We need the left-thigh unit for our motion-capture sets: a sensor pod on an elastic strap. It follows how the thigh moves and turns, compass heading included, and sends that by radio so a robot or a screen figure can copy the wearer. We sell the sets through specialist dealers, about 2,000 of this unit a year, and a dealer has to be able to change the battery or strap at a bench with hand tools.

Keep the pod within 215 x 75 x 23 mm, and the whole unit under 200 g. It should fit thighs from 400 to 480 mm round; a longer strap can follow. It must run 7 hours and reach a receiver 10 m away with the wearer's body between, at both 2.4 and 5 GHz. Sweat and splashes (IPX4) are normal, swimming isn't. Allow for 100 N on the strap at either side of the pod, and a 100 N thumb on the front, the button or the charging contacts. A bump mustn't press the button during a session, but people nearby should see the unit's state.

It recharges within 8 hours in our existing case, lying on the side that faces the leg. The case connects to five contacts in a row at 2.54 mm pitch, in a round-ended magnetic face of 27.5 x 8.2 mm, and gives 4.75 to 5.25 V at up to 1 A. Webbing across the set is 38 mm wide. Colours are silver with an orange accent. We do assembly, sewing and testing ourselves, and have a laser cutter, printers and a small mill. Outside we have the usual suppliers for castings, turned parts, plastics, springs, sheet metal, rubber, circuit boards and finishing.

---

## What the pod has to survive

The strap can pull 100 N outward on either side. It bends toward the leg as it leaves the pod, so at 40 degrees it also presses the case edge with 100 × sin 40° = 64 N. A thumb adds 100 N on the front, button or contacts. Heading needs a compass, yet the charging face contains magnets. Wet webbing enters a case that holds a lithium cell.

| Choice | Taken | Alternative | Why it loses |
|---|---|---|---|
| Cell and main board | end to end | stacked | board and radio module add 1.2 + 3.3 to the 20 mm at the cell: 24.5 mm, over the 23 allowed |
| Motion sensor | own board in the lower end | on the main board | at most 44 mm from the contacts instead of 101; magnet field falls with distance cubed, so about 12 times stronger |
| Strap anchor | loose steel pins | moulded bars | a PC-ABS bar needs 5 to 6 mm diameter for 25 MPa, and the webbing must be sewn with the pod hanging from it |
| Webbing entry | bays outside the seal | webbing inside the seal | webbing wicks sweat to the boards |
| Button | leg side | front | a bump can reach it |

## Twenty millimetres from leg to face

The thickness is 1.5 pad + 2 plate + 1.5 foam tape + 10 cell + 3 clearance + 2 shell = 20 mm. The clearance gives the pouch cell room to swell. A 4 mm foam cushion bridges it.

The 103450 cell holds 1.8 Ah × 3.7 V = 6.7 Wh. At 0.75 W that is 8.9 hours, or 7.1 if only 80% is usable.

## Holding the strap without letting sweat in

Each tab of polyester webbing loops round a 3 mm pin of 316 stainless steel, 48 mm long, across a 39 mm opening. Bending stress is 190 MPa if the ends bear at their inner edges and 230 MPa if they bear at mid-seat. Drawn rod yields at about 400. A 2.5 mm pin would see 330 to 400 MPa.

The pins lie in open-topped bays in the back plate, and ribs on the shell keep them down. A curb runs round the plate and in behind both bays. It carries one endless foam gasket, 1.5 by 1.5 mm, squeezed into a 1.0 mm gap. The screws clamp boss on boss, so tightening cannot crush the foam. Two ribs tie the bays together.

A bought steel ring joins one tab to the elastic strap, and the other tab holds the buckle socket. Moving the slider 200 mm moves the plug 100 mm. The closed loop therefore runs from about 328 to 428 mm unstretched.

## Keeping the leg off the button

The switch clicks after 0.1 gap + 0.25 switch travel + 1.6 N / 25 N/mm of rubber tip = 0.41 mm. The key stands 0.35 mm proud of the pad, so a flat surface stops 0.06 mm short of the click, which tolerances can use up.

At 0.6 mm the key's shoulder lands on an aluminium stop screwed to the plate. A 100 N press gives 50 × (12.5 − 2.6) = 495 N·mm on a section 5.6 by 1.9 mm, or 147 MPa. 5052-H32 typically yields at 190, with about 160 guaranteed, but at the hole's edge stress peaks at about 1.6 × 147 = 235 MPa, so the metal yields there. A foam seal under the stop closes the opening and returns the key.

Four lamps show the pod's state through a smoked window on the front.

## Compass and antenna

The sensor sits 101 mm from the middle of the contacts, where I estimate 3 µT from the magnets against the earth's 50. Screws and pins are 316.

The bought dual-band antenna, 35 by 6 mm, sticks to a wall of the plate in the upper tip. Its lower edge is about 6 mm from the skin. On the shell, its coax would tie the two halves together. The silver paint contains no metal.

At 2.4 GHz: 10 dBm sent − 60 dB for 10 m − 20 dB for the body − about 10 dB for case and thigh = −80 dBm, against a usual receiver limit of −95. At 5 GHz the 10 m alone take 66 dB, and the other losses have to be worked out.

## Charging at 4.75 V

At 0.5 A, 0.33 ohm of contacts, leads and fuse plus 0.06 V in an ideal diode leave 4.75 − 0.165 − 0.06 = 4.53 V. The charger needs 4.45. Radio peaks of 0.75 A leave 4.44 V, above the 4.3 V at which it cuts back but 0.01 V under its need. To mend that, the path has to come down to (4.75 − 0.06 − 4.45) / 0.75 = 0.32 ohm. The diode keeps the supply contact dead off the dock.

The contact insert has ears over two screw bosses, so a thumb in the middle loads the screws with up to 50 N each and hardly bends the contact board. At the face's end it loads the nearer screw with 100 × 33.25 / 39 = 85 N.

## Materials and processes at 2,000 a year

| Pieces | Material | Process | What it asks of the shape |
|---|---|---|---|
| Front shell, back plate, key | PC-ABS, in the plate with 20% glass fibre | injection moulded, painted | near 2 mm case walls, about 0.5 degree of draft or more, features along one draw |
| Window | smoked PC | injection moulded | flange glued from inside |
| Trim | orange PC film | die-cut | flat, with one slot |
| Pad, key tip | EPDM | die-cut | flat sheet |
| Key seal, light baffle, cushion, cell tape | foam, for the cell tape stretch-release | die-cut | webs wide enough for a steel rule |
| Gasket | closed-cell foam | laser-cut | its 1.5 mm web is too narrow for the die |
| Key stop | aluminium 5052-H32 | laser-cut, tumbled | flat |
| Anchor pins | stainless steel 316 | sawn, tumbled | plain rod |
| Tabs, strap | polyester and elastic webbing | laser-cut, folded, sewn | straight strips |
| Three boards | FR4 | etched, assembled, varnished | bare sockets and switch |

The ring, slider, buckle, cell, radio module, antenna, dock insert, plugs and screws are bought.

The shell also has a third notch in its upper slant, which no strap uses here. The plate has five open holes, a pinhole and a blind hole. The pad covers them.

## Leads, assembly and service

Five wires run from the contact board, six to the sensor board and three from the cell. With the coax, all stay on the plate, so the shell lifts off freely.

1. Sew both webbing sets on the bench and slide in their pins.
2. Fit the gasket, key, key seal, stop and key tip to the plate, then the antenna and contact board.
3. Lay in the webbing sets, cell and sensor board.
4. Screw down the main board and plug in the leads.
5. Close the shell with ten screws and stick on the pad.

To change a cell or strap, a dealer peels off the pad and removes the ten screws. A sewn set lifts out with its pin. The cell's lead runs under the main board, so for a new cell that board comes up too. The dealer then pulls out the two foam strips under the old cell by their tabs, and sticks the new cell on new strips. Each opening needs a new pad.

## Check against the brief

| Target | Verdict |
|---|---|
| 215 x 75 x 23 mm | met: 192 x 67 x 20.4, over the key |
| 200 g | to be weighed: the budget is 165 g, but piece estimates add up to about 184 g |
| Thigh 400 to 480 mm | met by length, at about 20% stretch: 480 − 428 = 52 mm on 277 mm of elastic |
| 7 hours | to be tested: 7.1 calculated |
| 8-hour charge | to be tested: 1.8 Ah / 0.3 A = 6 h, plus about 1 h of taper |
| 10 m, both bands | to be tested on the leg |
| Compass heading | to be tested, like the tracking of movement: the steel ring is only about 70 mm from the sensor and moves, so its effect has to be worked out or the ring made of 316 |
| IPX4 | not met during a snag, when the seal can open once its foam has lost height; otherwise to be tested |
| 100 N on the strap | pin stays below yield; the ring needs stronger wire; plate, ring, slider, buckle and seams to be tested |
| 100 N thumb | stop stays below yield except at its hole's edge; whether it stays bent, its screws, the switch, shell, plate and contacts to be tested |
| No accidental press | firmware to be tested: it ignores the button during a session. The key itself can still be pushed in, as 0.06 mm of margin is less than the tolerances, and soft flesh can press further in than a flat surface |
| Visible state | four lamps on the front; brightness through the smoked window to be tested |
| Charging face and supply | face size and pitch met; it sits 0.3 mm behind the pad and 0.65 mm behind the key's face, so the reach of the case's contacts has to be measured and contact in the case is to be tested; current met: 0.75 A at peaks, of 1 A; voltage at 4.75 V is 0.01 V short in radio peaks until the path comes down from 0.33 to 0.32 ohm, and otherwise to be tested, with little margin |
| 38 mm webbing | met: 39 mm openings |
| Dealer service | strap met, with a new pad; battery to be tested: the strips, thinned by the pull, have a way out between 31 and 41 degrees, so nobody has to pry, but freeing the cell without damage is untried |
| Silver and orange | met: paint and trim |
| 2,000 a year | processes suit it; tooling not costed |

The plate's edge is a weak place. I estimate 33 MPa with the strap at 40 degrees and 46 MPa if a snag turns it to 90, against the 50 to 55 at which plain PC-ABS yields. In plain PC-ABS the curb could then sink 0.7 mm, more than the gasket's 0.5 mm squeeze. With glass fibre it sinks about 0.35 mm, which new foam still fills but foam that has lost a quarter of its height doesn't, so the seal can open during the snag. The ring's 2.5 mm wire could reach 370 MPa as a simple span, where mild steel yields at about 250, so it needs 3 mm wire (about 215 MPa) or a stronger steel, and then a proof pull.

## A pried cell, a pressed button and an open seal

Each of these faults sets a detail of the pod.

- Prying at a taped pouch can pierce it and start a fire, so two stretch-release foam strips, 40 by 6 mm, hold the cell. Their pull tabs stand up beside its head, 4 mm above the brace there. Seen from where a strip leaves the cell, the brace's top is 3.75 mm up and 6.35 mm away, or 31 degrees, and the cell's protection board 3.95 mm up and 4.5 mm away, or 41 degrees. Once the main board is off, a pull between the two has about 1.5 mm of room, no more than the strip's thickness, so the strip passes only as it stretches thinner. If a strip tears, the dealer sends the pod to us and doesn't pry. The strips' hold, and the room to pull them, have to be tested.
- The key's 0.06 mm of margin can't keep every bump from the switch, so the firmware ignores the button during a session, which ends from the receiver or in the charging case.
- The back plate's PC-ABS has 20% glass fibre, which makes it about twice as stiff, so in a snag the gap over the sunken curb is 1.0 + 0.7 / 2 = 1.35 mm. With a quarter of its height lost to lasting pressure, the 1.5 mm gasket fills only 1.1 mm of that. One 2 mm thick would still fill 1.5 mm, but the shell would have to squeeze it to half its height. The model doesn't have a gasket that stays shut in a snag, and this holds up its release. Trials have to show how hard the thicker foam pushes the case apart between the screws, how far the curb sinks and how much height the foam keeps.

design.py (build123d, millimetres) builds the pieces and their assembly, and ends with product, the parts list, where each made piece names the folder of its shop programs. Its other words: bodies: what moves as one, the first standing still; joins: how the copies of a body hold; joints: a tree, each at 0 in the pose drawn; holds_by: the pair that keeps a setting, or hand, or load; lifted: off the floor for this move; flexible: thin and springy; stops: copies that meet at the end of a range; followers: pushed along until they touch; cables: drawn only; order: each copy with the way it comes from, and how far; show: about six seconds of the product at work; slack: loose by nature, but captive; along: threaded on before the wire is fixed; slings: cloth or cord fast to two bodies; in_place: wound, tied or threaded where it sits; yearly: how many are made in a year; spec: the ratings, loads, sizes and flows of such a product; turn: leaves its place by turning; drives: what moves each axis. Part 1 of 2:

FILE: design.py
"""Left-thigh motion sensor pod on an elastic strap: x along the strap, y along the pod, z up from the pad."""
import math
from functools import cache

from build123d import *


# Outline of the pod, whose upper end on the thigh is at -y: corners (x, y, radius), counter-clockwise from the upper tip
RIM = [(-24.2, -106.8, 5), (0, -92.8, 400), (35, -70, 21), (33, 18, 1200), (26.6, 93.8, 9.5), (-28.6, 55.8, 50), (-32.7, -97.8, 4)]
FACE_RADII = [0.8, 380, 14, 1180, 7.5, 30, 0.8]  # the same corners round the flat face
TIP_LEAN = 1.3  # the cut-off corner of the upper tip leans in so much faster than a flank
PAD_TIP_R = 10
# Levels of the shell: z, how far the flanks and how far the ends stand in from the rim
SKIN = [(1.5, 0, 0), (4, 0.15, 0.13), (6.5, 0.4, 0.27), (8.5, 0.9, 0.42), (10, 1.55, 0.68), (11.5, 2.45, 1.35), (13, 3.6, 2.75), (14.5, 5, 4.7), (16, 6.7, 6.8), (18, 9.4, 9.6), (20, 13, 12.5)]
ROOM = [(3, 2.08, 2.08), (4.5, 2.2, 2.16), (6, 2.4, 2.26), (7.5, 2.72, 2.42), (9, 3.28, 2.74), (10.3, 4.05, 3.35), (11.5, 4.95, 4.3), (13, 6.35, 6), (14.5, 8, 8.1), (16.3, 10.45, 10.65), (18, 13.45, 13.1)]
SKIRT = [ROOM[0], (9, 2.7, 2.45)]  # the room's lower part runs straight up to the ledge that presses the gasket
RIM_Z, TOP_Z, CEILING_Z, LEDGE_Z = SKIN[0][0], SKIN[-1][0], ROOM[-1][0], SKIRT[-1][0]
WALL = 2
RIB = 1.2
DRAFT = 2
FINE_DRAFT = 1  # ribs, bosses and holes
LEAST_DRAFT = 0.5  # the tall ones
LIP = 1.2
LIP_PLAY = 0.15
SHUT_PLAY = 0.2  # over the plate's edge and the anchor pins and round the curb, so that the screws clamp boss on boss
FACE_BLEND = 3
ROOT_R = 0.4  # at the foot of ribs and bosses
TIE_L, TIE_RISE = 9, 0.6  # the rib from each boss to the wall, above the ledge
UP = (Align.CENTER, Align.CENTER, Align.MIN)

# Trim and window
TRIM = [(-6, -78.8, 1), (4.8, -72, 6), (3.5, 6.6, 0.6), (-6, -0.4, 9)]
TRIM_T, TRIM_PLAY, TRIM_BEVEL = 0.5, 0.2, 0.3
WINDOW_AT = (-0.6, -27)
WINDOW_L, WINDOW_W = 38, 3.4
WINDOW_FLANGE, WINDOW_FLANGE_T = 2.2, 1.5
LAMPS = 4
LAMP_PITCH = WINDOW_L / LAMPS
LAMP_PLACES = [(WINDOW_AT[0], WINDOW_AT[1] + (k - (LAMPS - 1) / 2) * LAMP_PITCH) for k in range(LAMPS)]
PLAY = 0.1  # round whatever lies in an opening

# Back plate and pad
PAD_T = 1.5
BORDER = 3.3
PLATE_RIM_Z, PLATE_RIM_R = 0.6, 0.7
PLATE_TOP = PAD_T + WALL
CASE_SCREWS = [(-25.5, -86.5), (-10.5, -88.5), (7, -78.8), (26.5, -57.5), (27, -33), (24, 33.5), (20, 68.5), (-11, 57.5), (-22, 33.5), (-24.2, -33.5)]
WELL_D, WELL_SEAT, WELL_TOP = 4.6, 3.5, 5.5
OPEN_HOLES = [(-24, -94), (23.5, -64.2), (18.3, -30), (16, 75), (-15.3, 51.3)]
OPEN_HOLE_D = 5.6
BLIND_HOLE_AT, BLIND_HOLE_END = (-17.4, -22), 6.5  # it runs under the wall of a strap bay
MOUTH = 0.3  # the chamfer on holes and wells
# A curb runs round behind the seam, the spare notch and both strap bays; on its flat top lies one endless gasket of closed-cell foam
GASKET_W, GASKET_T, GASKET_SQUEEZE, GASKET_R, GASKET_ROOM = 1.5, 1.5, 0.5, 2, 0.15
CURB_T, CURB_TOP = 1.7, LEDGE_Z - GASKET_T + GASKET_SQUEEZE
PINHOLE_AT, PINHOLE_D = (-7.3, -68.5), 1.6  # lets the factory's probe reach the board's reset contact before the pad goes on
SPARE_EXIT_AT, SPARE_EXIT_W, SPARE_EXIT_ANGLE = (0, -92.8), 35, 31
SCREW_D, SCREW_HEAD_D, SCREW_HEAD_H = 2, 3.8, 1.66
LONG_SCREW, SHORT_SCREW = 8, 6
PILOT_D, CLEAR_D, BOSS_D = 1.6, 2.3, 4.2
LEAD_IN = 0.5

# Dock contacts: a magnetic five-pole insert at 2.54 pitch
DOCK_AT = (0, -40)
DOCK_L, DOCK_W = 27.5, 8.2
DOCK_FACE_Z = 0.3
SURROUND, SURROUND_R = 1.6, 0.6
DOCK_FLANGE, DOCK_FLANGE_T = 1.2, 1  # bonded to the plate all round
DOCK_EAR_L, DOCK_EAR_T, DOCK_EAR_HOLE = 47, 2, 4.6  # the ears fit over the screw bosses and take a push to the screws' heads
CONTACTS, CONTACT_PITCH, CONTACT_D, CONTACT_TAIL_D = 5, 2.54, 1.4, 0.7

# Key
KEY_AT = (11.4, -38.4)
KEY_L, KEY_W = 11.5, 2.5
KEY_FACE_Z = -0.35  # proud of the pad by nearly its way to the click: a fingertip works it, a flat face doesn't
KEY_FLANGE, KEY_FLANGE_T, KEY_SHOULDER_L, KEY_SHOULDER_W, KEY_STEM_D = 0.7, 1.5, 7, 3.2, 3
KEY_PLAY, KEY_PAD_PLAY = 0.2, 0.4
# The switch clicks after 0.4; at the end of the stroke the key's shoulder lands on a stop that is screwed to the plate.
# A rubber tip of about 25 N/mm takes up the rest, 0.15 of tolerance and 0.1 of the plate's give: of a 100 N press the switch bears about 12.5
KEY_GAP, KEY_STROKE, KEY_TIP_T = 0.1, 0.6, 1
# The stop clamps a foam seal on a collar and on the key's flange; it shuts the key's opening and presses the key on its seat
SEAL_L, SEAL_W, SEAL_T, SEAL_SQUEEZE, SEAL_GRIP, COLLAR_WALL = 18, 9, 3, 0.8, 0.2, 1.5
COLLAR_TOP = PLATE_TOP + KEY_FLANGE_T
STOP_L, STOP_T, STOP_SCREW_PITCH, STOP_Z = 32, 1.9, 25, COLLAR_TOP + SEAL_T - SEAL_SQUEEZE
STOP_SCREWS = [(KEY_AT[0], KEY_AT[1] + side * STOP_SCREW_PITCH / 2) for side in (-1, 1)]

# Boards
BOARD = [(-17.5, -64, 2), (-10, -84, 2), (22, -64.7, 2), (22, -37, 2), (19, -34, 2), (19, -4, 2), (-17.5, -4, 2)]  # the first side slants away from the antenna
BOARD_Z, BOARD_T = 12.5, 1.2
BOARD_TOP = BOARD_Z + BOARD_T
BRACES = (-15, -4.5)  # y of the ribs that tie the two strap bays together
BOARD_SCREWS = [(-13, BRACES[0]), (14.5, BRACES[0]), (19.3, -40), (-8.5, -78.5)]  # the third stands beside the switch
BOARD_HOLE_D = 2.2
DOWELS, DOWEL_D, DOWEL_HOLE_D, DOWEL_POST_D = [(-13.5, -29), (15, -57)], 1.8, 2, 3
DOCK_BOARD_L, DOCK_BOARD_W, DOCK_BOARD_T, DOCK_BOARD_Z = 47, 13, 1, 8
DOCK_BOARD_TOP = DOCK_BOARD_Z + DOCK_BOARD_T
DOCK_SCREW_PITCH = 39
DOCK_SCREWS = [(DOCK_AT[0], DOCK_AT[1] + side * DOCK_SCREW_PITCH / 2) for side in (-1, 1)]
DOCK_HOLE_D = 1
# The sensor has a board of its own in the lower end, 90 and more from the dock's magnets; only non-magnetic metal lies near it
SENSOR_BOARD = [(-2.5, 53, 1), (24, 53, 1), (24, 59, 2), (13, 72, 2), (5, 72, 2), (-2.5, 66.8, 2)]
SENSOR_BOARD_Z = 8
SENSOR_BOARD_TOP = SENSOR_BOARD_Z + BOARD_T
SENSOR_AT, SENSOR_SCREWS, SENSOR_DOWELS = (11, 60.5), [(1, 65.8), (18, 60.5)], [(9, 69.4), (21.3, 55.5)]

RADIO_AT, RADIO_L, RADIO_W, RADIO_H = (0.6, -59.5), 21.2, 18, 3.3  # ESP32-C5-WROOM-1U
COAX_AT, COAX_D = (8.8, -53.8), 1.13  # its U.FL socket
COAX_Z = BOARD_TOP + 2.6
COAX_RUN_Y, COAX_RUN_Z = -73, COAX_Z - 0.7  # the coax runs between the module and a board screw
SWITCH_W, SWITCH_H, SWITCH_BODY_H, SWITCH_BUTTON_D, SWITCH_SPAN, SWITCH_PITCH, SWITCH_TRAVEL = 5.2, 1.5, 0.8, 2, 6.4, 3.7, 0.25  # Alps SKQG
KEY_TIP_Z = BOARD_Z - SWITCH_H - KEY_GAP - KEY_TIP_T
SH, SH6 = (5, 1, 7, 2.9), (6, 1, 8, 2.9)  # JST SH: poles, pitch, width, height
PICOBLADE = (3, 1.25, 5.5, 3.4)  # Molex PicoBlade
SH_PLUG, SH6_PLUG, PICOBLADE_PLUG = (6, 1.9, 2.8), (7, 1.9, 2.8), (5.5, 0.9, 3.2)  # what stands out of the socket: width, length, height
SOCKET_REAR, SOCKET_MOUTH = 1.6, 2.6
PLUG_GRIP = 0.04
LEAD_SLACK = 2  # straight wire behind a plug
LEAD_Y, LEAD_R, LOOP_X, LOOP_Z = -52.3, 2.5, -25.5, 4.2  # the dock's lead is 36 long; what its plug needs to go in hangs in a loop under the main board
DOCK_SOCKET_AT, LEAD_SOCKET_AT, CELL_SOCKET_AT = (-2.9, LEAD_Y), (-14.2, LEAD_Y), (14.3, -30)
SENSOR_SOCKETS = [(1.5, 58), (-12.3, -7.8)]  # on the sensor board and on the main board
WIRE_D, CHANNEL_X, CHANNEL_Z = 0.7, -16.9, 7  # the sensor's lead stands on edge between the cell's fence and a strap bay
BAFFLE_L, BAFFLE_W, BAFFLE_T, BAFFLE_HOLE = 43, 13, 4, 5
ANTENNA_L, ANTENNA_W, ANTENNA_T, FEED_W, FEED_T = 35, 6, 0.2, 3, 1.4  # a dipole for both of the module's bands, fed in its middle
ANTENNA_CLEAR = 8  # the main board's planes keep so far from its face
MAST_AT, MAST_L, MAST_T, MAST_H, ANTENNA_Z = (-21.5, -77), ANTENNA_L + 2, 1.5, 9, 9.2  # the antenna sticks on a wall of the plate, so that no lead ties the shell to the boards
MAST_ANGLE = 9  # the wall starts clear of the dock's lead and runs past a case screw into the upper tip
PATCH_D, PATCH_T = 7, 0.1

# Cell 103450
CELL_AT = (3, 24)
CELL_L, CELL_W, CELL_T, CELL_HEAD = 51.5, 34, 10, 4.5
CELL_TAPE_T = 1.5
CELL_Z = PLATE_TOP + CELL_TAPE_T
CELL_ROOM, FENCE_H = 0.6, 5.5
SIDE_FENCES = [(-1, -10, 26), (-1, 18, 7), (1, 18, 7)]  # side, middle along the cell, length; a strap bay's wall is the fourth
FOOT_FENCE_L, FOOT_FENCE_X = 14, 4
CELL_TAPE_L, CELL_TAPE_W, CELL_TAPE_PITCH = 40, 6, 22  # two stretch-release strips, so that nobody pries at the pouch
PULL_TAB_L, PULL_TAB_W, PULL_TAB_H, PULL_TAB_T = 6.9, 5, 8.5, 0.5  # they stand on both sides of the cell's lead
CUSHION_AT, CUSHION_L, CUSHION_W, CUSHION_T = (CELL_AT[0], 26), 36, 24, 4  # over it the shell is flat, 3 clear of the cell
CELL_LEAD_X, CELL_LEAD_R, CELL_LEAD_PASS = 8.5, 3, (14.5, -23.5, 10.3)

# Webbing and its fittings, 38 mm (1 1/2 inch)
STRAP_W, STRAP_T = 38, 1.5
LAYER = STRAP_T + 0.1  # from one layer to the next
FOLD_R = 1.5 * STRAP_T  # middle of the tightest fold
NECK = 4.9  # from the middle of a loop to where its layers meet
EXIT_W, EXIT_TOP = STRAP_W + 1, 7.3
PIN_D, PIN_L = 3, 48  # a tab spreads its 100 N over the whole span: 190 MPa, half of what drawn rod bears
PIN_Z = PLATE_TOP + STRAP_T + PIN_D / 2
ANCHOR_PULL, THUMB = 100, 100  # newtons on a strap anchor, and on the face, the key or the contacts
WRAP = 40  # degrees by which a tab turns over the plate's edge toward the thigh
# Each tab ends in a bay that lies outside the gasket: the curb runs behind it, and a hood of the shell comes down on the gasket there
BAY_BACK, BAY_R = PIN_D / 2 + STRAP_T + 0.3, 1
PIN_END_PLAY, SEAT_R = 0.3, 1.5
BAY_L = PIN_L + 2 * PIN_END_PLAY
CRADLE_T = 2.4  # the rib under each end of a pin; the cheek that takes the pull runs on to the bay's end
GUSSET_T, GUSSET_ROOM = 1.8, 0.5  # from each end of a bay to the nearest screw well
KEEPER_L, KEEPER_Y, KEEPER_ROOM = 12, 20.5, 0.5
EXIT_R, RELIEF_W = 1, STRAP_W + 0.6  # the plate's edge where a tab bends over it
PINS_X = RING_PIN_X, SOCKET_PIN_X = -22.9, 25.6
RING_X, RING_Z = -44, PLATE_TOP + LAYER - PIN_D / 2  # the bars in the tabs' outer loops
BUCKLE_BAR_D, LOOP_PLAY = 4.5, 0.3
BUCKLE_FOLD_R, BUCKLE_NECK = (BUCKLE_BAR_D + STRAP_T) / 2 + LOOP_PLAY, 5.8
SOCKET_X, SOCKET_Z = 58.7, BUCKLE_FOLD_R + STRAP_T / 2
RING_FLAP_X, SOCKET_FLAP_X, RING_NECK = -35, 43, 3.6  # the edge of a tab's outer end, which laps the inner one
INNER_END_PLAY = 0.2  # the inner end runs on between the layers up to the bar
RING_L, RING_W, RING_WIRE, RING_CORNER = 10, 41.5, 2.5, 3.4  # along the wire's middle
THREAD, STITCH, STITCHES, STITCH_PROUD = 0.45, 3, 12, 0.2
STRAP_EYE = (RING_X - RING_L, STITCH_PROUD + STRAP_T + PIN_D / 2)
RING_TILT = math.degrees(math.asin((RING_Z - STRAP_EYE[1]) / RING_L))
RING_TAIL, SLIDER_TAIL = 17, 28
SLIDER_X, SLIDER_Z = -279.5, 6.7
TAB_SEAMS = (-32.8, 36)
LAP_SEAMS = (-37.8, -40.3, 46.5, 51)  # through three layers
STRAP_SEAMS = (STRAP_EYE[0] - 6.7, STRAP_EYE[0] - 9.2)
TAIL_SEAMS = (SLIDER_X - 20, SLIDER_X - 22.5)  # a presser foot clears the slider's frame
SLIDER_L, SLIDER_W, SLIDER_OPENING = 30, 44.5, 20
SLIDER_BOW, SLIDER_CORNER, SLIDER_CROWN, SLIDER_ARCH_R = 1.5, 4, 3, 55
BAR_D = 4  # the middle bar of the slider
PLUG_X, PLUG_TILT = -323.5, 24
PLUG_W, BUCKLE_T, PRONG_T = 44.5, 7.2, 4.2
PLUG_FRONT, PLUG_BACK, PRONG_L = 6, 9.6, 23.5
PLUG_SLOT_X, PLUG_SLOT_L, GUIDE_W = 0.7, 10, 4.6
PLUG_STEP_L, PLUG_STEP_Z, PRONG_ROOT_R, NOSE_R = 1.5, 1.8, 1.4, 4.5
DIMPLES, DIMPLE_T = [(19.7, 11.4, 2.6), (8.9, 20.3, 1.6)], 0.2  # on each barb and paddle: place as below, and diameter
# A spring arm with its hooked barb, link and finger paddle: distance from the base, distance from the middle
ARM = [(-0.5, 11.5), (11, 11.9), (15.5, 8.3), (PRONG_L, 8.3), (PRONG_L, 15.6), (17, 15.6), (18.3, 13.7), (10.3, 13.7), (10.3, 20), (18.5, 20),
       (18.5, PLUG_W / 2), (1.8, PLUG_W / 2), (1.8, 18), (7.5, 18), (7.5, 13.7), (-0.5, 13.7)]
PLUG_Z = (PLUG_FRONT + PRONG_L) * math.sin(math.radians(PLUG_TILT)) + PRONG_T / 2 * math.cos(math.radians(PLUG_TILT))
SLIDER_TRAVEL, SLIDER_SPARE = 200, 15
THIGH_X, THIGH_R = -165, 65
WORN_SOCKET = 109  # how far the socket swings down when the strap is closed
SOCKET_L, SOCKET_BACK, SOCKET_SLOT_L = 32.3, 3, 10.2  # from its bar to the mouth and to the back
SOCKET_HIP = [(-SOCKET_BACK, 19), (-1.6, 20.7), (4.8, 21.9), (10.8, 22.5)]
SOCKET_WAIST = [SOCKET_HIP[-1], (12.3, 21.5), (13.8, 20.5), (17, 20.3), (22.8, 20.6), (SOCKET_L, 22)]
SOCKET_DIMPLE_AT, SOCKET_DIMPLE_D = (7.5, 18.5), 1.6  # at both ends of the slot, on the side toward the body
POCKET_W, PADDLE_ROOM, POST_AT, POST_L, POST_W = 34, 20, (14.2, 15.9), 6, 3.8  # from the mouth
POST_RAKE, POST_R, CATCH_R = 15, 0.8, 0.3  # a post's back is undercut for the barb's hook, so that the strap's pull keeps the barb in


def inset(corners, by):
    """The corners with every side moved inward, all alike or each by its own amount."""
    by = by if isinstance(by, list) else [by] * len(corners)
    points = [Vector(x, y) for x, y, _ in corners]
    normals = [Vector(0, 0, 1).cross((b - a).normalized()) for a, b in zip(points, points[1:] + points[:1])]
    moved = []
    for k, (x, y, r) in enumerate(corners):
        m, n = normals[k - 1], normals[k]
        turn = m.cross(n).Z
        moved.append((x + (by[k - 1] * n.Y - by[k] * m.Y) / turn, y + (by[k] * m.X - by[k - 1] * n.X) / turn, r - by[k] * math.copysign(1, turn)))
    return moved


def arcs(corners):
    """Start, middle and end of the arc at each corner."""
    points = [Vector(x, y) for x, y, _ in corners]
    found = []
    for k, point in enumerate(points):
        back, on = (points[k - 1] - point).normalized(), (points[(k + 1) % len(points)] - point).normalized()
        half, r = math.radians(back.get_angle(on)) / 2, corners[k][2]
        found.append((point + back * (r / math.tan(half)), point + (back + on).normalized() * (r / math.sin(half) - r), point + on * (r / math.tan(half))))
    return found


def outline(corners, z=0):
    """A sketch of straight sides and round corners at height z."""
    bends = arcs(corners)
    with BuildSketch(Plane.XY.offset(z)) as sketch:
        with BuildLine():
            for bend, following in zip(bends, bends[1:] + bends[:1]):
                ThreePointArc(*bend)
                Line(bend[2], following[0])
        make_face()
    return sketch.sketch


def level(flank, end, wall=0):
    """The shell's corners at one level; they tighten from the rim to the face."""
    corners = inset(RIM, [end, end, flank, flank, end, flank, flank * TIP_LEAN])
    share = max(flank - wall, 0) / SKIN[-1][1]
    return [(x, y, max(rim[2] + (face - rim[2]) * share - wall, 0.6)) for (x, y, _), rim, face in zip(corners, RIM, FACE_RADII)]


@cache
def dome(levels, wall=0):
    with BuildPart() as solid:
        loft([outline(level(flank, end, wall), z) for z, flank, end in levels])
    return solid.part


def pad_corners(by):
    """The rim with its upper tip run out and rounded, moved inward."""
    (ax, ay, _), (bx, by_, _), (cx, cy, _), (dx, dy, _) = RIM[1], RIM[0], RIM[-2], RIM[-1]
    tip = Axis((ax, ay, 0), (bx - ax, by_ - ay, 0)).intersect(Axis((cx, cy, 0), (dx - cx, dy - cy, 0)))
    return inset([(tip.X, tip.Y, PAD_TIP_R), *RIM[1:-1]], by)


def to_rim(x, y):
    """The way from a point to the nearest place on the rim, in degrees."""
    way = outline(RIM).wire().closest_points(Vertex(x, y, 0))[0] - Vector(x, y)
    return math.degrees(math.atan2(way.Y, way.X))


def ceiling(x, y):
    """The height of the shell's inside over a point, to a tenth."""
    return round(max(point.Z for point, _ in dome(tuple(ROOM), WALL).find_intersection_points(Axis((x, y, 0), (0, 0, 1)))), 1)


def pin_ends(out, y):
    """A place at both ends of both anchor pins, so far toward the strap; a negative distance lies toward the pod's middle."""
    return [(x + out * math.copysign(1, x), side * y) for x in PINS_X for side in (-1, 1)]


def bays(z, length=BAY_L, grow=0):
    """A sketch of both strap bays at height z, from behind the anchor pins out past the rim, larger all round by grow."""
    reach = 20
    with BuildSketch(Plane.XY.offset(z)) as sketch:
        with Locations(*[(x + math.copysign(reach / 2 - BAY_BACK, x), 0) for x in PINS_X]):
            RectangleRounded(reach + 2 * grow, length + 2 * grow, max(BAY_R + grow, ROOT_R))
    return sketch.sketch


def gasket_line():
    """The corners of the gasket's middle line: close inside the shell's skirt, and in behind each strap bay."""
    run = [(x, y, max(r, GASKET_R)) for x, y, r in inset(level(*SKIRT[-1][1:], WALL), GASKET_ROOM + GASKET_W / 2)]
    end, back = (BAY_L + CURB_T) / 2, BAY_BACK + CURB_T / 2
    across = {y: (outline(run).face() & Edge.make_line((-100, y), (100, y))).bounding_box() for y in (-end, end)}
    socket_bay = [(across[-end].max.X, -end), (SOCKET_PIN_X - back, -end), (SOCKET_PIN_X - back, end), (across[end].max.X, end)]
    ring_bay = [(across[end].min.X, end), (RING_PIN_X + back, end), (RING_PIN_X + back, -end), (across[-end].min.X, -end)]
    return [*run[:3], *[(x, y, GASKET_R) for x, y in socket_bay], *run[4:6], *[(x, y, GASKET_R) for x, y in ring_bay], run[6]]


GASKET = gasket_line()


@cache
def strap_exits():
    """The notches in the shell's rim: one for each tab, and a spare one in the upper slant."""
    with BuildPart() as notches:
        with BuildSketch(Plane.XY.offset(RIM_Z - 1)):
            Rectangle(200, EXIT_W + 0.6)
        extrude(amount=EXIT_TOP - RIM_Z + 1, taper=3)
        with BuildSketch(Plane.XY.offset(RIM_Z - 1)):
            with Locations(Location(SPARE_EXIT_AT, SPARE_EXIT_ANGLE)):
                with Locations((0, -28)):
                    Rectangle(SPARE_EXIT_W, 64)
        extrude(amount=PLATE_TOP - RIM_Z + 1, taper=3)
    return notches.part


@cache
def make_front_shell():
    ways = [to_rim(*place) for place in CASE_SCREWS]
    with BuildPart() as room:
        add(dome(tuple(ROOM), WALL))
        with BuildPart(mode=Mode.INTERSECT):  # leaves the ledge over the gasket, which runs on as a hood round each strap bay
            extrude(outline(inset(GASKET, RIB / 2), LEDGE_Z), amount=TOP_Z - LEDGE_Z, taper=LEAST_DRAFT)
            extrude(bays(LEDGE_Z, grow=(CURB_T - RIB) / 2), amount=TOP_Z - LEDGE_Z, taper=LEAST_DRAFT)
        add(dome(tuple(SKIRT), WALL))
        with BuildSketch(Plane.XY.offset(WELL_TOP)):  # screw bosses
            with Locations(*CASE_SCREWS):
                Circle(BOSS_D / 2)
        extrude(amount=TOP_Z - WELL_TOP, taper=-LEAST_DRAFT, mode=Mode.SUBTRACT)
        with BuildSketch(Plane.XY.offset(LEDGE_Z + TIE_RISE)):  # each tied to the wall
            with Locations(*[Location(place, way) for place, way in zip(CASE_SCREWS, ways)]):
                Rectangle(TIE_L, RIB, align=(Align.MIN, Align.CENTER))
        extrude(amount=TOP_Z - WELL_TOP, taper=-LEAST_DRAFT, mode=Mode.SUBTRACT)
        with BuildPart(mode=Mode.SUBTRACT):  # ribs that keep the anchor pins down, cut back beside the gasket
            with BuildSketch(Plane.XY.offset(PIN_Z + PIN_D / 2 + SHUT_PLAY)):
                with Locations(*pin_ends((KEEPER_L - CURB_T) / 2 - BAY_BACK, KEEPER_Y)):
                    Rectangle(KEEPER_L, RIB)
            extrude(amount=TOP_Z - PIN_Z, taper=-LEAST_DRAFT)
            extrude(outline(inset(GASKET, -GASKET_W / 2 - KEEPER_ROOM), LEDGE_Z), amount=CURB_TOP - LEDGE_Z, taper=-DRAFT, mode=Mode.SUBTRACT)
        for x, y in CASE_SCREWS:  # pilot holes with a lead-in, cored to the wall
            with Locations((x, y, WELL_TOP)):
                Cone(PILOT_D / 2 + 0.05, PILOT_D / 2 - 0.05, ceiling(x, y) + PLAY - WELL_TOP, align=UP)
                Cone(PILOT_D / 2 + 0.35, PILOT_D / 2 - 0.15, LEAD_IN, align=UP)
    with BuildPart() as shell:
        add(dome(tuple(SKIN)))
        fillet(shell.faces().sort_by(Axis.Z)[-1].edges(), FACE_BLEND)
        extrude(outline(inset(TRIM, -TRIM_PLAY), TOP_Z - TRIM_T), amount=1, mode=Mode.SUBTRACT)
        chamfer(shell.faces().filter_by(Plane.XY).sort_by(Axis.Z)[-1].inner_wires()[0].edges(), TRIM_BEVEL)
        add(room.part, mode=Mode.SUBTRACT)
        extrude(outline(inset(RIM, LIP), PLATE_TOP + SHUT_PLAY), amount=-3, taper=-FINE_DRAFT, mode=Mode.SUBTRACT)  # the step for the plate
        add(strap_exits(), mode=Mode.SUBTRACT)
        with BuildSketch(Plane.XY.offset(TOP_Z)):
            with Locations(WINDOW_AT):
                SlotOverall(WINDOW_L + 2 * PLAY, WINDOW_W + 2 * PLAY, rotation=90)
        extrude(amount=-WALL - 0.5, taper=-DRAFT, mode=Mode.SUBTRACT)
    return shell.part


@cache
def exit_reliefs():
    """What the plate's edge loses at both exits, so that it can't chafe the tabs."""
    with BuildPart() as rounded:
        extrude(outline(inset(RIM, LIP + LIP_PLAY - 0.02), PLATE_TOP + 0.02), amount=-WALL)
        fillet(rounded.faces().sort_by(Axis.Z)[-1].edges(), EXIT_R)
    with BuildPart() as reliefs:
        with BuildSketch(Plane.XY.offset(PLATE_TOP - EXIT_R)):
            Rectangle(200, RELIEF_W)
        extrude(amount=EXIT_R + 0.5, taper=-3)
        add(rounded.part, mode=Mode.SUBTRACT)
    return reliefs.part


@cache
def plate_walls():
    """What stands on the plate close inside the shell: the curb, the screw wells, and the strap bays with the cradles of the anchor pins."""
    ways = [to_rim(*place) for place in CASE_SCREWS]
    within = dome(tuple((z, flank + SHUT_PLAY, end + SHUT_PLAY) for z, flank, end in SKIRT), WALL + SHUT_PLAY)
    with BuildPart() as seats:
        with BuildSketch(Plane.XY.offset(PIN_Z - PIN_D / 2)):
            with Locations(*[(x, 0) for x in PINS_X]):
                Rectangle(PIN_D + 2 * PLAY, BAY_L)
        extrude(amount=PIN_D + 1, taper=-LEAST_DRAFT)
        fillet(seats.edges().filter_by(Axis.Y).group_by(Axis.Z)[0], SEAT_R)
    with BuildPart() as walls:
        extrude(outline(RIM, PLATE_TOP), amount=CURB_TOP - PLATE_TOP)
        extrude(outline(inset(GASKET, CURB_T / 2), PLATE_TOP), amount=CURB_TOP - PLATE_TOP, taper=-LEAST_DRAFT, mode=Mode.SUBTRACT)
        with BuildSketch(Plane.XY.offset(PLATE_TOP)):  # each well runs into the curb
            with Locations(*[Location(place, way) * Pos(TIE_L / 2, 0) for place, way in zip(CASE_SCREWS, ways)]):
                SlotCenterToCenter(TIE_L, WELL_D + 2 * RIB)
        extrude(amount=WELL_TOP - PLATE_TOP, taper=DRAFT)
        with BuildSketch(Plane.XY.offset(PLATE_TOP)):
            with Locations(BLIND_HOLE_AT):
                Circle(OPEN_HOLE_D / 2 + RIB)
        extrude(amount=CURB_TOP - PLATE_TOP, taper=FINE_DRAFT)
        with BuildSketch(Plane.XY.offset(PLATE_TOP)):  # gussets
            for end in pin_ends(0, BAY_L / 2):
                x, y = min(CASE_SCREWS, key=lambda place: math.dist(place, end))
                stop = y - math.copysign(BOSS_D / 2 + GUSSET_ROOM, y)
                with Locations((x, (end[1] + stop) / 2)):
                    Rectangle(GUSSET_T, abs(stop - end[1]))
        extrude(amount=CURB_TOP - PLATE_TOP, taper=FINE_DRAFT)
        extrude(bays(PLATE_TOP, EXIT_W), amount=CURB_TOP - PLATE_TOP, taper=-LEAST_DRAFT, mode=Mode.SUBTRACT)
        add(seats.part, mode=Mode.SUBTRACT)
        cored = (BAY_L - EXIT_W) / 2 - CRADLE_T - PLAY, BAY_BACK + PIN_D / 2 - PLAY
        with BuildSketch(Plane.XY.offset(PLATE_TOP)):  # cored out under and behind each pin's end; the blind hole keeps its wall
            with Locations(*pin_ends((PIN_D - cored[1]) / 2, (EXIT_W + cored[0]) / 2 + CRADLE_T)):
                RectangleRounded(cored[1], cored[0], BAY_R)
            with Locations(BLIND_HOLE_AT):
                Circle(OPEN_HOLE_D / 2 + RIB, mode=Mode.SUBTRACT)
        extrude(amount=CURB_TOP - PLATE_TOP, taper=-LEAST_DRAFT, mode=Mode.SUBTRACT)
        add(within, mode=Mode.INTERSECT)
    return walls.part


@cache
def make_back_plate():
    reliefs, walls = exit_reliefs(), plate_walls()
    with BuildPart() as plate:
        extrude(outline(inset(RIM, LIP + LIP_PLAY), PLATE_TOP), amount=PLATE_RIM_Z - PLATE_TOP, taper=DRAFT)
        fillet(plate.faces().sort_by(Axis.Z)[0].edges(), PLATE_RIM_R)
        add(reliefs, mode=Mode.SUBTRACT)
        extrude(outline(pad_corners(BORDER), PAD_T), amount=-PAD_T, taper=-DRAFT, mode=Mode.SUBTRACT)  # recess for the pad
        with BuildSketch(Plane.XY.offset(PAD_T)):  # surround of the contacts
            with Locations(DOCK_AT):
                SlotOverall(DOCK_L + 2 * SURROUND, DOCK_W + 2 * SURROUND, rotation=90)
        extrude(amount=DOCK_FACE_Z - PAD_T, taper=DRAFT)
        fillet(plate.faces().sort_by(Axis.Z)[0].edges(), SURROUND_R)
        for places, top in ((DOWELS, BOARD_Z), (SENSOR_DOWELS, SENSOR_BOARD_Z)):  # posts with a dowel that places a board
            with Locations(*[(x, y, PLATE_TOP) for x, y in places]):
                Cone(DOWEL_POST_D / 2 + 0.05, DOWEL_POST_D / 2 - 0.1, top - PLATE_TOP, align=UP)
            with Locations(*[(x, y, top) for x, y in places]):
                Cone(DOWEL_D / 2, DOWEL_D / 2 - 0.05, BOARD_T + 2 * LEAD_IN, align=UP)
            chamfer(plate.edges(Select.LAST).group_by(Axis.Z)[-1], LEAD_IN / 2)
        add(walls)
        with BuildSketch(Plane.XY.offset(PLATE_TOP)):  # braces
            with Locations(*[(sum(PINS_X) / 2, y) for y in BRACES]):
                Rectangle(SOCKET_PIN_X - RING_PIN_X - 2 * BAY_BACK - CURB_T, GUSSET_T)
        extrude(amount=CURB_TOP - PLATE_TOP, taper=FINE_DRAFT)
        for places, top, deep in ((BOARD_SCREWS, BOARD_Z, PLATE_TOP + 1), (DOCK_SCREWS, DOCK_BOARD_Z, PAD_T + 1), (SENSOR_SCREWS, SENSOR_BOARD_Z, PAD_T + 1), (STOP_SCREWS, STOP_Z, PAD_T + 1)):  # bosses for the boards and the key's stop
            with Locations(*[(x, y, PLATE_TOP) for x, y in places]):
                Cone(BOSS_D / 2 + 0.15, BOSS_D / 2, top - PLATE_TOP, align=UP)
            with Locations(*[(x, y, deep) for x, y in places]):
                Cone(PILOT_D / 2 - 0.04, PILOT_D / 2 + 0.04, top - deep, align=UP, mode=Mode.SUBTRACT)
            with Locations(*[(x, y, top - LEAD_IN) for x, y in places]):
                Cone(PILOT_D / 2 - 0.15, PILOT_D / 2 + 0.35, LEAD_IN, align=UP, mode=Mode.SUBTRACT)
        with BuildSketch(Plane.XY.offset(PLATE_TOP)):  # fence round the cell
            with Locations(CELL_AT):
                for side, y, length in SIDE_FENCES:
                    with Locations((side * (CELL_W / 2 + CELL_ROOM + RIB / 2), y)):
                        Rectangle(RIB, length)
                with Locations((FOOT_FENCE_X, CELL_L / 2 + CELL_ROOM + RIB / 2)):
                    Rectangle(FOOT_FENCE_L, RIB)
        extrude(amount=FENCE_H, taper=FINE_DRAFT)
        with BuildSketch(Plane.XY.offset(PLATE_TOP)):  # the antenna's wall
            with Locations(Location(MAST_AT, MAST_ANGLE)):
                Rectangle(MAST_T, MAST_L)
        extrude(amount=MAST_H, taper=FINE_DRAFT)
        with BuildSketch(Plane.XY.offset(PLATE_TOP)):  # collar for the key's seal
            with Locations(KEY_AT):
                SlotOverall(SEAL_L, SEAL_W, rotation=90)
        extrude(amount=COLLAR_TOP - PLATE_TOP, taper=DRAFT)
        floors = plate.faces().filter_by(Plane.XY).filter_by_position(Axis.Z, PLATE_TOP - PLAY, PLATE_TOP + PLAY).sort_by(SortBy.AREA)[-4:]
        *inside, outside = floors.sort_by(lambda face: face.bounding_box().size.Y)  # the last is the ledge with the floors of the bays
        roots = [edge for face in inside for wire in face.inner_wires() for edge in wire.edges()]
        roots += [edge for face in inside for edge in face.outer_wire().edges() if abs(edge.center().Y) < BAY_L / 2 + CURB_T + PLAY]
        roots += [edge for edge in outside.edges() if abs(edge.center().Y) < EXIT_W / 2 + PLAY and min(abs(edge.center().X - x) for x in PINS_X) < BAY_BACK + PLAY]
        fillet(roots, ROOT_R)
        with BuildSketch(Plane.XY.offset(PLATE_TOP)):
            with Locations(KEY_AT):
                SlotOverall(SEAL_L - 2 * COLLAR_WALL, SEAL_W - 2 * COLLAR_WALL, rotation=90)
        extrude(amount=COLLAR_TOP - PLATE_TOP, taper=-DRAFT, mode=Mode.SUBTRACT)
        for places, d, end in ((CASE_SCREWS, WELL_D, WELL_SEAT), (OPEN_HOLES, OPEN_HOLE_D, PLATE_TOP), ([BLIND_HOLE_AT], OPEN_HOLE_D, BLIND_HOLE_END), ([PINHOLE_AT], PINHOLE_D, PLATE_TOP)):
            with Locations(*[(x, y, PAD_T) for x, y in places]):
                Cone(d / 2 + 0.05, d / 2 - 0.05, end - PAD_T, align=UP, mode=Mode.SUBTRACT)
                Cone(d / 2 + MOUTH, d / 2, MOUTH, align=UP, mode=Mode.SUBTRACT)
        with Locations(*[(x, y, PAD_T) for x, y in CASE_SCREWS]):
            Cylinder(CLEAR_D / 2, WELL_TOP, align=UP, mode=Mode.SUBTRACT)
        with BuildSketch(Plane.XY.offset(PLATE_TOP)):  # openings for the contacts and the key
            with Locations(DOCK_AT):
                SlotOverall(DOCK_L + 2 * PLAY, DOCK_W + 2 * PLAY, rotation=90)
            with Locations(KEY_AT):
                SlotOverall(KEY_L + 2 * KEY_PLAY, KEY_W + 2 * KEY_PLAY, rotation=90)
        extrude(amount=-PLATE_TOP, taper=-FINE_DRAFT, mode=Mode.SUBTRACT)
    return plate.part


def pad_holes():
    """Middle, length and width of the pad's two openings."""
    return [(DOCK_AT, DOCK_L + 2 * SURROUND + 0.4, DOCK_W + 2 * SURROUND + 0.4), (KEY_AT, KEY_L + 2 * KEY_PAD_PLAY, KEY_W + 2 * KEY_PAD_PLAY)]


def make_pad():
    with BuildPart() as pad:
        extrude(outline(pad_corners(BORDER + 2 * PLAY)), amount=PAD_T)
        with BuildSketch():
            for place, length, width in pad_holes():
                with Locations(place):
                    SlotOverall(length, width, rotation=90)
        extrude(amount=PAD_T, mode=Mode.SUBTRACT)
    return pad.part


def make_trim():
    with BuildPart() as trim:
        extrude(outline(TRIM), amount=TRIM_T)
        with BuildSketch():
            with Locations(WINDOW_AT):
                SlotOverall(WINDOW_L + 2 * TRIM_PLAY, WINDOW_W + 2 * TRIM_PLAY, rotation=90)
        extrude(amount=TRIM_T, mode=Mode.SUBTRACT)
    return trim.part


def make_window():
    with BuildPart() as window:
        with BuildSketch():
            SlotOverall(WINDOW_L + 0.1, WINDOW_W + 0.1, rotation=90)
        extrude(amount=WALL, taper=DRAFT)
        with BuildSketch():  # flange
            SlotOverall(WINDOW_L + 2 * WINDOW_FLANGE, WINDOW_W + 2 * WINDOW_FLANGE, rotation=90)
        extrude(amount=-WINDOW_FLANGE_T, taper=DRAFT)
        with BuildSketch(Plane.XY.offset(-WINDOW_FLANGE_T)):  # cored out behind each lamp's field, so that three webs divide them
            with GridLocations(1, LAMP_PITCH, 1, LAMPS):
                RectangleRounded(WINDOW_W - 1.6, LAMP_PITCH - 2, 0.5)
        extrude(amount=WINDOW_FLANGE_T, taper=DRAFT, mode=Mode.SUBTRACT)
    return window.part


def make_key():
    with BuildPart() as key:
        with BuildSketch():
            SlotOverall(KEY_L, KEY_W, rotation=90)
        extrude(amount=KEY_FACE_Z - PLATE_TOP, taper=FINE_DRAFT)
        fillet(key.faces().sort_by(Axis.Z)[0].edges(), 0.4)
        with BuildSketch():  # flange
            SlotOverall(KEY_L + 2 * KEY_FLANGE, KEY_W + 2 * KEY_FLANGE, rotation=90)
        extrude(amount=KEY_FLANGE_T, taper=DRAFT)
        with BuildSketch():  # shoulder
            SlotOverall(KEY_SHOULDER_L, KEY_SHOULDER_W, rotation=90)
        extrude(amount=STOP_Z - KEY_STROKE - PLATE_TOP, taper=LEAST_DRAFT)
        Cone(KEY_STEM_D / 2, KEY_STEM_D / 2 - 0.06, KEY_TIP_Z - PLATE_TOP, align=UP)  # stem
        chamfer(key.faces().sort_by(Axis.Z)[-1].edges(), MOUTH)
    return key.part


def make_key_tip():
    with BuildPart() as tip:
        Cylinder(KEY_STEM_D / 2, KEY_TIP_T, align=UP)
    return tip.part


def make_key_seal():
    with BuildPart() as seal:
        extrude(outline(SEAL), amount=SEAL_T)
        with BuildSketch():
            SlotOverall(KEY_SHOULDER_L - SEAL_GRIP, KEY_SHOULDER_W - SEAL_GRIP, rotation=90)
        extrude(amount=SEAL_T, mode=Mode.SUBTRACT)
    return seal.part


def make_key_stop():
    with BuildPart() as stop:
        extrude(outline(STOP), amount=STOP_T)
        Hole(KEY_STEM_D / 2 + KEY_PLAY)
        with GridLocations(1, STOP_SCREW_PITCH, 1, 2):
            Hole(BOARD_HOLE_D / 2)
    return stop.part


def make_gasket():
    with BuildPart() as gasket:
        extrude(outline(inset(GASKET, -GASKET_W / 2)), amount=GASKET_T)
        extrude(outline(inset(GASKET, GASKET_W / 2)), amount=GASKET_T, mode=Mode.SUBTRACT)
    return gasket.part


def make_dock_insert():
    with BuildPart() as insert:
        with BuildSketch(Plane.XY.offset(DOCK_FACE_Z)):
            SlotOverall(DOCK_L, DOCK_W, rotation=90)
        extrude(amount=PLATE_TOP - DOCK_FACE_Z)
        chamfer(insert.faces().sort_by(Axis.Z)[0].edges(), 0.3)
        with BuildSketch(Plane.XY.offset(PLATE_TOP)):  # flange
            SlotOverall(DOCK_L + 2 * DOCK_FLANGE, DOCK_W + 2 * DOCK_FLANGE, rotation=90)
        extrude(amount=DOCK_FLANGE_T)
        with BuildSketch(Plane.XY.offset(PLATE_TOP)):  # back and ears
            SlotOverall(DOCK_L, DOCK_W, rotation=90)
        extrude(amount=DOCK_BOARD_Z - PLATE_TOP)
        with BuildSketch(Plane.XY.offset(DOCK_BOARD_Z)):
            SlotOverall(DOCK_EAR_L, DOCK_W, rotation=90)
            with GridLocations(1, DOCK_SCREW_PITCH, 1, 2):
                Circle(DOCK_EAR_HOLE / 2, mode=Mode.SUBTRACT)
        extrude(amount=-DOCK_EAR_T)
        with GridLocations(1, CONTACT_PITCH, 1, CONTACTS):
            Cylinder(CONTACT_D / 2, DOCK_BOARD_Z, align=UP, mode=Mode.SUBTRACT)
    return insert.part


def make_dock_contact():
    with BuildPart() as contact:
        with BuildSketch(Plane.XY.offset(DOCK_FACE_Z - 0.1)):
            Circle(CONTACT_D / 2)
        extrude(amount=DOCK_BOARD_Z - DOCK_FACE_Z + 0.1)
        chamfer(contact.faces().sort_by(Axis.Z)[0].edges(), 0.1)
        with BuildSketch(Plane.XY.offset(DOCK_BOARD_Z)):  # solder tail
            Circle(CONTACT_TAIL_D / 2)
        extrude(amount=DOCK_BOARD_T + 0.8)
    return contact.part


def board_corners(length, width, radius):
    return [(-width / 2, -length / 2, radius), (width / 2, -length / 2, radius), (width / 2, length / 2, radius), (-width / 2, length / 2, radius)]


DOCK_BOARD = board_corners(DOCK_BOARD_L, DOCK_BOARD_W, 2)
CELL_TAPE = board_corners(CELL_TAPE_L, CELL_TAPE_W, 2)
CUSHION = board_corners(CUSHION_L, CUSHION_W, 2)
BAFFLE = board_corners(BAFFLE_L, BAFFLE_W, 2)
SEAL = board_corners(SEAL_L, SEAL_W, SEAL_W / 2 - PLAY)
STOP = board_corners(STOP_L, SEAL_W, SEAL_W / 2 - PLAY)


def make_main_board():
    with BuildPart() as board:
        extrude(outline(BOARD), amount=BOARD_T)
        with Locations(*BOARD_SCREWS):
            Hole(BOARD_HOLE_D / 2)
        with Locations(*DOWELS):
            Hole(DOWEL_HOLE_D / 2)
    return board.part


def make_sensor_board():
    with BuildPart() as board:
        extrude(outline(SENSOR_BOARD), amount=BOARD_T)
        with Locations(*SENSOR_SCREWS):
            Hole(BOARD_HOLE_D / 2)
        with Locations(*SENSOR_DOWELS):
            Hole(DOWEL_HOLE_D / 2)
    return board.part


def make_contact_board():
    with BuildPart() as board:
        extrude(outline(DOCK_BOARD), amount=DOCK_BOARD_T)
        with GridLocations(1, DOCK_SCREW_PITCH, 1, 2):
            Hole(BOARD_HOLE_D / 2)
        with GridLocations(1, CONTACT_PITCH, 1, CONTACTS):
            Hole(DOCK_HOLE_D / 2)
    return board.part

def make_light_baffle():
    with BuildPart() as baffle:
        extrude(outline(BAFFLE), amount=BAFFLE_T)
        with GridLocations(1, LAMP_PITCH, 1, LAMPS):
            Hole(BAFFLE_HOLE / 2)
    return baffle.part


def make_cell_tape():
    with BuildPart() as tape:
        extrude(outline(CELL_TAPE), amount=CELL_TAPE_T)
        fold = -CELL_TAPE_L / 2 - PULL_TAB_L
        with BuildSketch(Plane.YZ):  # pull tab, folded up between a brace and the cell's protection board
            Polygon((fold, 0), (0, 0), (0, PULL_TAB_T), (fold + PULL_TAB_T, PULL_TAB_T), (fold + PULL_TAB_T, PULL_TAB_H), (fold, PULL_TAB_H), align=None)
        extrude(amount=PULL_TAB_W / 2, both=True)
    return tape.part


def make_cell_cushion():
    with BuildPart() as cushion:
        extrude(outline(CUSHION), amount=CUSHION_T)
    return cushion.part


def make_insulating_tape():
    with BuildPart() as tape:
        with BuildSketch():
            Circle(PATCH_D / 2)
        extrude(amount=PATCH_T)
    return tape.part


def make_cell():
    with BuildPart() as cell:
        with Locations((0, CELL_HEAD / 2, CELL_T / 2)):
            Box(CELL_W, CELL_L - CELL_HEAD, CELL_T)
        fillet(cell.edges().filter_by(Axis.Y), 0.3 * CELL_T)
        fillet(cell.faces().sort_by(Axis.Y)[-1].edges(), 0.12 * CELL_T)
    return cell.part


def make_cell_protection():
    with BuildPart() as head:
        with Locations((0, (CELL_HEAD - CELL_L) / 2, CELL_T / 2)):
            Box(CELL_W - 1.5, CELL_HEAD, 3.6)
        fillet(head.faces().sort_by(Axis.Y)[0].edges(), 0.5)
    return head.part


def make_radio_module():
    coax = (COAX_AT[0] - RADIO_AT[0], COAX_AT[1] - RADIO_AT[1])
    with BuildPart() as module:
        Box(RADIO_L, RADIO_W, 0.8, align=UP)
        with BuildSketch():  # the shield, cut back round the U.FL socket
            RectangleRounded(RADIO_L - 2, RADIO_W - 2.2, 0.5)
            with Locations(coax):
                Rectangle(5.5, 5.5, mode=Mode.SUBTRACT)
        extrude(amount=RADIO_H)
        with Locations((*coax, 0.8)):
            Box(2.6, 2.6, 0.35, align=UP)
            Cylinder(1, 1.25, align=UP)
    return module.part


def make_coax_plug():  # U.FL
    with BuildPart() as plug:
        with BuildSketch(Plane.XY.offset(-1.4)):
            Circle(1.4)
        extrude(amount=2.05)
        with Locations((0, 1.7, 0)):
            Box(1.6, 3.4, 1.3)
        with BuildSketch(Plane.XY.offset(-1.4)):
            Circle(1)
        extrude(amount=0.85, mode=Mode.SUBTRACT)
    return plug.part


def make_antenna():
    with BuildPart() as antenna:
        with BuildSketch():
            RectangleRounded(ANTENNA_L, ANTENNA_W, 1)
        extrude(amount=-ANTENNA_T)
        with BuildSketch():  # the soldered end of its coax
            RectangleRounded(FEED_W, FEED_W, 0.7)
        extrude(amount=-ANTENNA_T - FEED_T)
    return antenna.part


def wire_socket(poles, pitch, width, height):
    """A board socket that opens toward -y, with a keyway off its middle."""
    with BuildPart() as socket:
        with Locations((0, (SOCKET_REAR - SOCKET_MOUTH) / 2, height / 2)):
            Box(width, SOCKET_REAR + SOCKET_MOUTH, height)
        with BuildSketch(Plane.XZ.offset(SOCKET_MOUTH)):
            with Locations((0, height / 2)):
                Rectangle(width - 1.2, height - 1.2)
            with Locations((width / 2 - 1.2, height - 0.6)):
                Rectangle(0.7, 0.6)
        extrude(amount=-3.2, mode=Mode.SUBTRACT)
        with Locations((0, SOCKET_REAR + 0.4, 0.1)):  # solder tails
            with GridLocations(pitch, 1, poles, 1):
                Box(0.3, 1, 0.2)
    return socket.part


def wire_plug(socket, head):
    (_, _, width, height), (head_w, head_l, head_h) = socket, head
    with BuildPart() as plug:
        with BuildSketch(Plane.XZ.offset(SOCKET_MOUTH)):
            with Locations((0, height / 2)):
                Rectangle(width - 1.2 + PLUG_GRIP, height - 1.24)
            with Locations((width / 2 - 1.2, height - 0.65)):
                Rectangle(0.6, 0.6)
        extrude(amount=-3.1)
        with BuildSketch(Plane.XZ.offset(SOCKET_MOUTH)):
            with Locations((0, height / 2)):
                Rectangle(head_w, head_h)
        extrude(amount=head_l)
    return plug.part


def make_lead_socket():
    return wire_socket(*SH)


def make_lead_plug():
    return wire_plug(SH, SH_PLUG)


def make_sensor_socket():
    return wire_socket(*SH6)


def make_sensor_plug():
    return wire_plug(SH6, SH6_PLUG)


def make_cell_socket():
    return wire_socket(*PICOBLADE)


def make_cell_plug():
    return wire_plug(PICOBLADE, PICOBLADE_PLUG)


def make_switch_body():
    with BuildPart() as body:
        with BuildSketch():
            RectangleRounded(SWITCH_W, SWITCH_W, 0.5)
        extrude(amount=SWITCH_BODY_H)
        with BuildSketch():  # solder tails
            with GridLocations(1, SWITCH_PITCH, 1, 2):
                Rectangle(SWITCH_SPAN, 0.5)
        extrude(amount=0.2)
        with Locations((0, 0, SWITCH_BODY_H / 4)):
            Cylinder(SWITCH_BUTTON_D / 2 + 0.05, SWITCH_H, align=UP, mode=Mode.SUBTRACT)
    return body.part


def make_switch_button():
    foot = SWITCH_BODY_H / 4 + SWITCH_TRAVEL
    with BuildPart() as button:
        with BuildSketch(Plane.XY.offset(foot)):
            Circle(SWITCH_BUTTON_D / 2)
        extrude(amount=SWITCH_H - foot)
        chamfer(button.faces().sort_by(Axis.Z)[-1].edges(), 0.1)
    return button.part


def tapping_screw(length):
    with BuildPart() as screw:
        with BuildSketch(Plane.XZ):
            Polygon((0, -length), (0.2, -length), (SCREW_D / 2, 1.6 - length), (SCREW_D / 2, 0), (SCREW_HEAD_D / 2, 0), (SCREW_HEAD_D / 2, 0.9), (1.3, SCREW_HEAD_H), (0, SCREW_HEAD_H), align=None)
        revolve(axis=Axis.Z)
        with BuildSketch(Plane.XY.offset(SCREW_HEAD_H)):  # cross recess
            Rectangle(2, 0.5)
            Rectangle(0.5, 2)
        extrude(amount=-1, mode=Mode.SUBTRACT)
    return screw.part


def make_long_screw():
    return tapping_screw(LONG_SCREW)


def make_short_screw():
    return tapping_screw(SHORT_SCREW)


def make_anchor_pin():
    with BuildPart() as pin:
        Cylinder(PIN_D / 2, PIN_L)
    return pin.part


def lay(turns):
    """Webbing laid round (x, z, radius of its middle; + turns left): each straight run as (start, end, heading)."""
    runs = []
    for (x0, z0, r0), (x1, z1, r1) in zip(turns, turns[1:]):
        heading = math.atan2(z1 - z0, x1 - x0) - math.asin((r1 - r0) / math.hypot(x1 - x0, z1 - z0))
        left = Vector(-math.sin(heading), math.cos(heading))
        runs.append((Vector(x0, z0) - left * r0, Vector(x1, z1) - left * r1, heading))
    return runs


def webbing(turns):
    runs = lay(turns)
    with BuildPart() as strip:
        with BuildSketch(Plane.XZ):
            with BuildLine():
                ends = []
                for side in (-STRAP_T / 2, STRAP_T / 2):
                    edge = [[p + Vector(-math.sin(heading), math.cos(heading)) * side for p in (a, b)] for a, b, heading in runs]
                    for k, (a, b) in enumerate(edge):
                        Line(a, b)
                        if k + 1 < len(edge):
                            TangentArc(b, edge[k + 1][0], tangent=b - a)
                    ends.append((edge[0][0], edge[-1][1]))
                for a, b in zip(*ends):
                    Line(a, b)
            make_face()
        extrude(amount=STRAP_W / 2, both=True)
    return strip.part


def tab_turns(pin_x, flap_x, bar, bar_r, neck):
    """From the inner end at the bar in round the anchor pin, out on top, round the bar and back as a flap that laps the inner end."""
    bar_x, bar_z = bar
    out = math.copysign(1, bar_x)
    low = PLATE_TOP + STRAP_T / 2
    over, r = low + LAYER + FOLD_R, -out * FOLD_R
    rise = [(bar_x - out * neck, over, -r)] if bar_z + bar_r > low + LAYER + PLAY else []
    return [(bar_x - out * (bar_r - STRAP_T / 2 + INNER_END_PLAY), low, 0), (pin_x, PIN_Z, r), (pin_x + out * NECK, over, -r), *rise, (bar_x, bar_z, -out * bar_r),
            (bar_x - out * neck, low - LAYER - FOLD_R, -r), (flap_x, low - LAYER, 0)]


def strap_turns():
    """From the tail at the ring, over the slider, round the plug's bar and back round the slider's bar to a tail that lies between the layers."""
    first, second, third = (STITCH_PROUD + STRAP_T / 2 + k * LAYER for k in range(3))
    eye, tight, easy, dip = STRAP_EYE[0], (BAR_D + STRAP_T) / 2, 6, 3
    hump = SLIDER_OPENING / 2 - 1
    return [(eye - RING_TAIL, first, 0), (*STRAP_EYE, FOLD_R), (eye - 6, second + dip, -dip), (eye - RING_TAIL - 1, second - easy, easy), (eye - RING_TAIL - 9, STRAP_T / 2 + easy, -easy),
            (SLIDER_X + 30, STRAP_T / 2 + easy, -easy), (SLIDER_X + 17, third - easy, easy), (SLIDER_X + hump, third + dip, -dip), (SLIDER_X, SLIDER_Z, tight + LAYER), (SLIDER_X - hump, third + dip, -dip),
            (PLUG_X + 12, third + easy, -easy), (PLUG_X, PLUG_Z, BUCKLE_FOLD_R), (PLUG_X + 9, first + easy, easy),
            (SLIDER_X - 7.5, first + easy, easy), (SLIDER_X, SLIDER_Z, tight), (SLIDER_X - hump, third + dip, -dip - LAYER), (SLIDER_X - SLIDER_TAIL, second, 0)]


RING_TAB = tab_turns(RING_PIN_X, RING_FLAP_X, (RING_X, RING_Z), FOLD_R, RING_NECK)
SOCKET_TAB = tab_turns(SOCKET_PIN_X, SOCKET_FLAP_X, (SOCKET_X, SOCKET_Z), BUCKLE_FOLD_R, BUCKLE_NECK)
STRAP = strap_turns()


def make_ring_tab():
    return webbing(RING_TAB)


def make_socket_tab():
    return webbing(SOCKET_TAB)


def make_strap():
    return webbing(STRAP)


def stitches(layers):
    """A row of lock stitches through so many layers."""
    high = STRAP_T + (layers - 1) * LAYER + 2 * STITCH_PROUD
    with BuildPart() as seam:
        with BuildSketch(Plane.YZ):
            with GridLocations(STITCH, 1, STITCHES, 1):
                RectangleRounded(STITCH + THREAD, high, 1.2)
            with GridLocations(STITCH, 1, STITCHES, 1):
                RectangleRounded(STITCH - THREAD, high - 2 * THREAD, 1.2 - THREAD, mode=Mode.SUBTRACT)
        extrude(amount=THREAD / 2, both=True)
    return seam.part


def make_seam():
    return stitches(2)


def make_lap_seam():
    return stitches(3)


def make_ring():
    with BuildPart() as ring:
        with BuildLine():
            FilletPolyline((0, -RING_W / 2), (0, RING_W / 2), (-RING_L, RING_W / 2), (-RING_L, -RING_W / 2), radius=RING_CORNER, close=True)
        with BuildSketch(Plane.XZ):
            Circle(RING_WIRE / 2)
        sweep()
    return ring.part


def make_slider():
    under, corner = STITCH_PROUD + 3 * LAYER - 0.05 - SLIDER_Z, SLIDER_L / 2 - SLIDER_BOW
    with BuildPart() as slider:
        with BuildSketch(Plane.XY.offset(under)) as plan:
            with BuildLine():
                for side in (-1, 1):
                    ThreePointArc((side * corner, -SLIDER_W / 2), (side * SLIDER_L / 2, 0), (side * corner, SLIDER_W / 2))
                    Line((-corner, side * SLIDER_W / 2), (corner, side * SLIDER_W / 2))
            make_face()
            fillet(plan.vertices(), SLIDER_CORNER)
        extrude(amount=6)
        with BuildSketch(Plane.XZ):  # arched on top
            with Locations((0, SLIDER_CROWN - SLIDER_ARCH_R)):
                Circle(SLIDER_ARCH_R)
        extrude(amount=SLIDER_W, both=True, mode=Mode.INTERSECT)
        fillet(slider.faces().sort_by(Axis.Z)[-1].edges() + slider.faces().sort_by(Axis.Z)[0].edges(), 0.8)
        with BuildSketch():
            RectangleRounded(SLIDER_OPENING, EXIT_W, 0.8)
        extrude(amount=6, both=True, mode=Mode.SUBTRACT)
        Cylinder(BAR_D / 2, EXIT_W + 2, rotation=(90, 0, 0))
    return slider.part
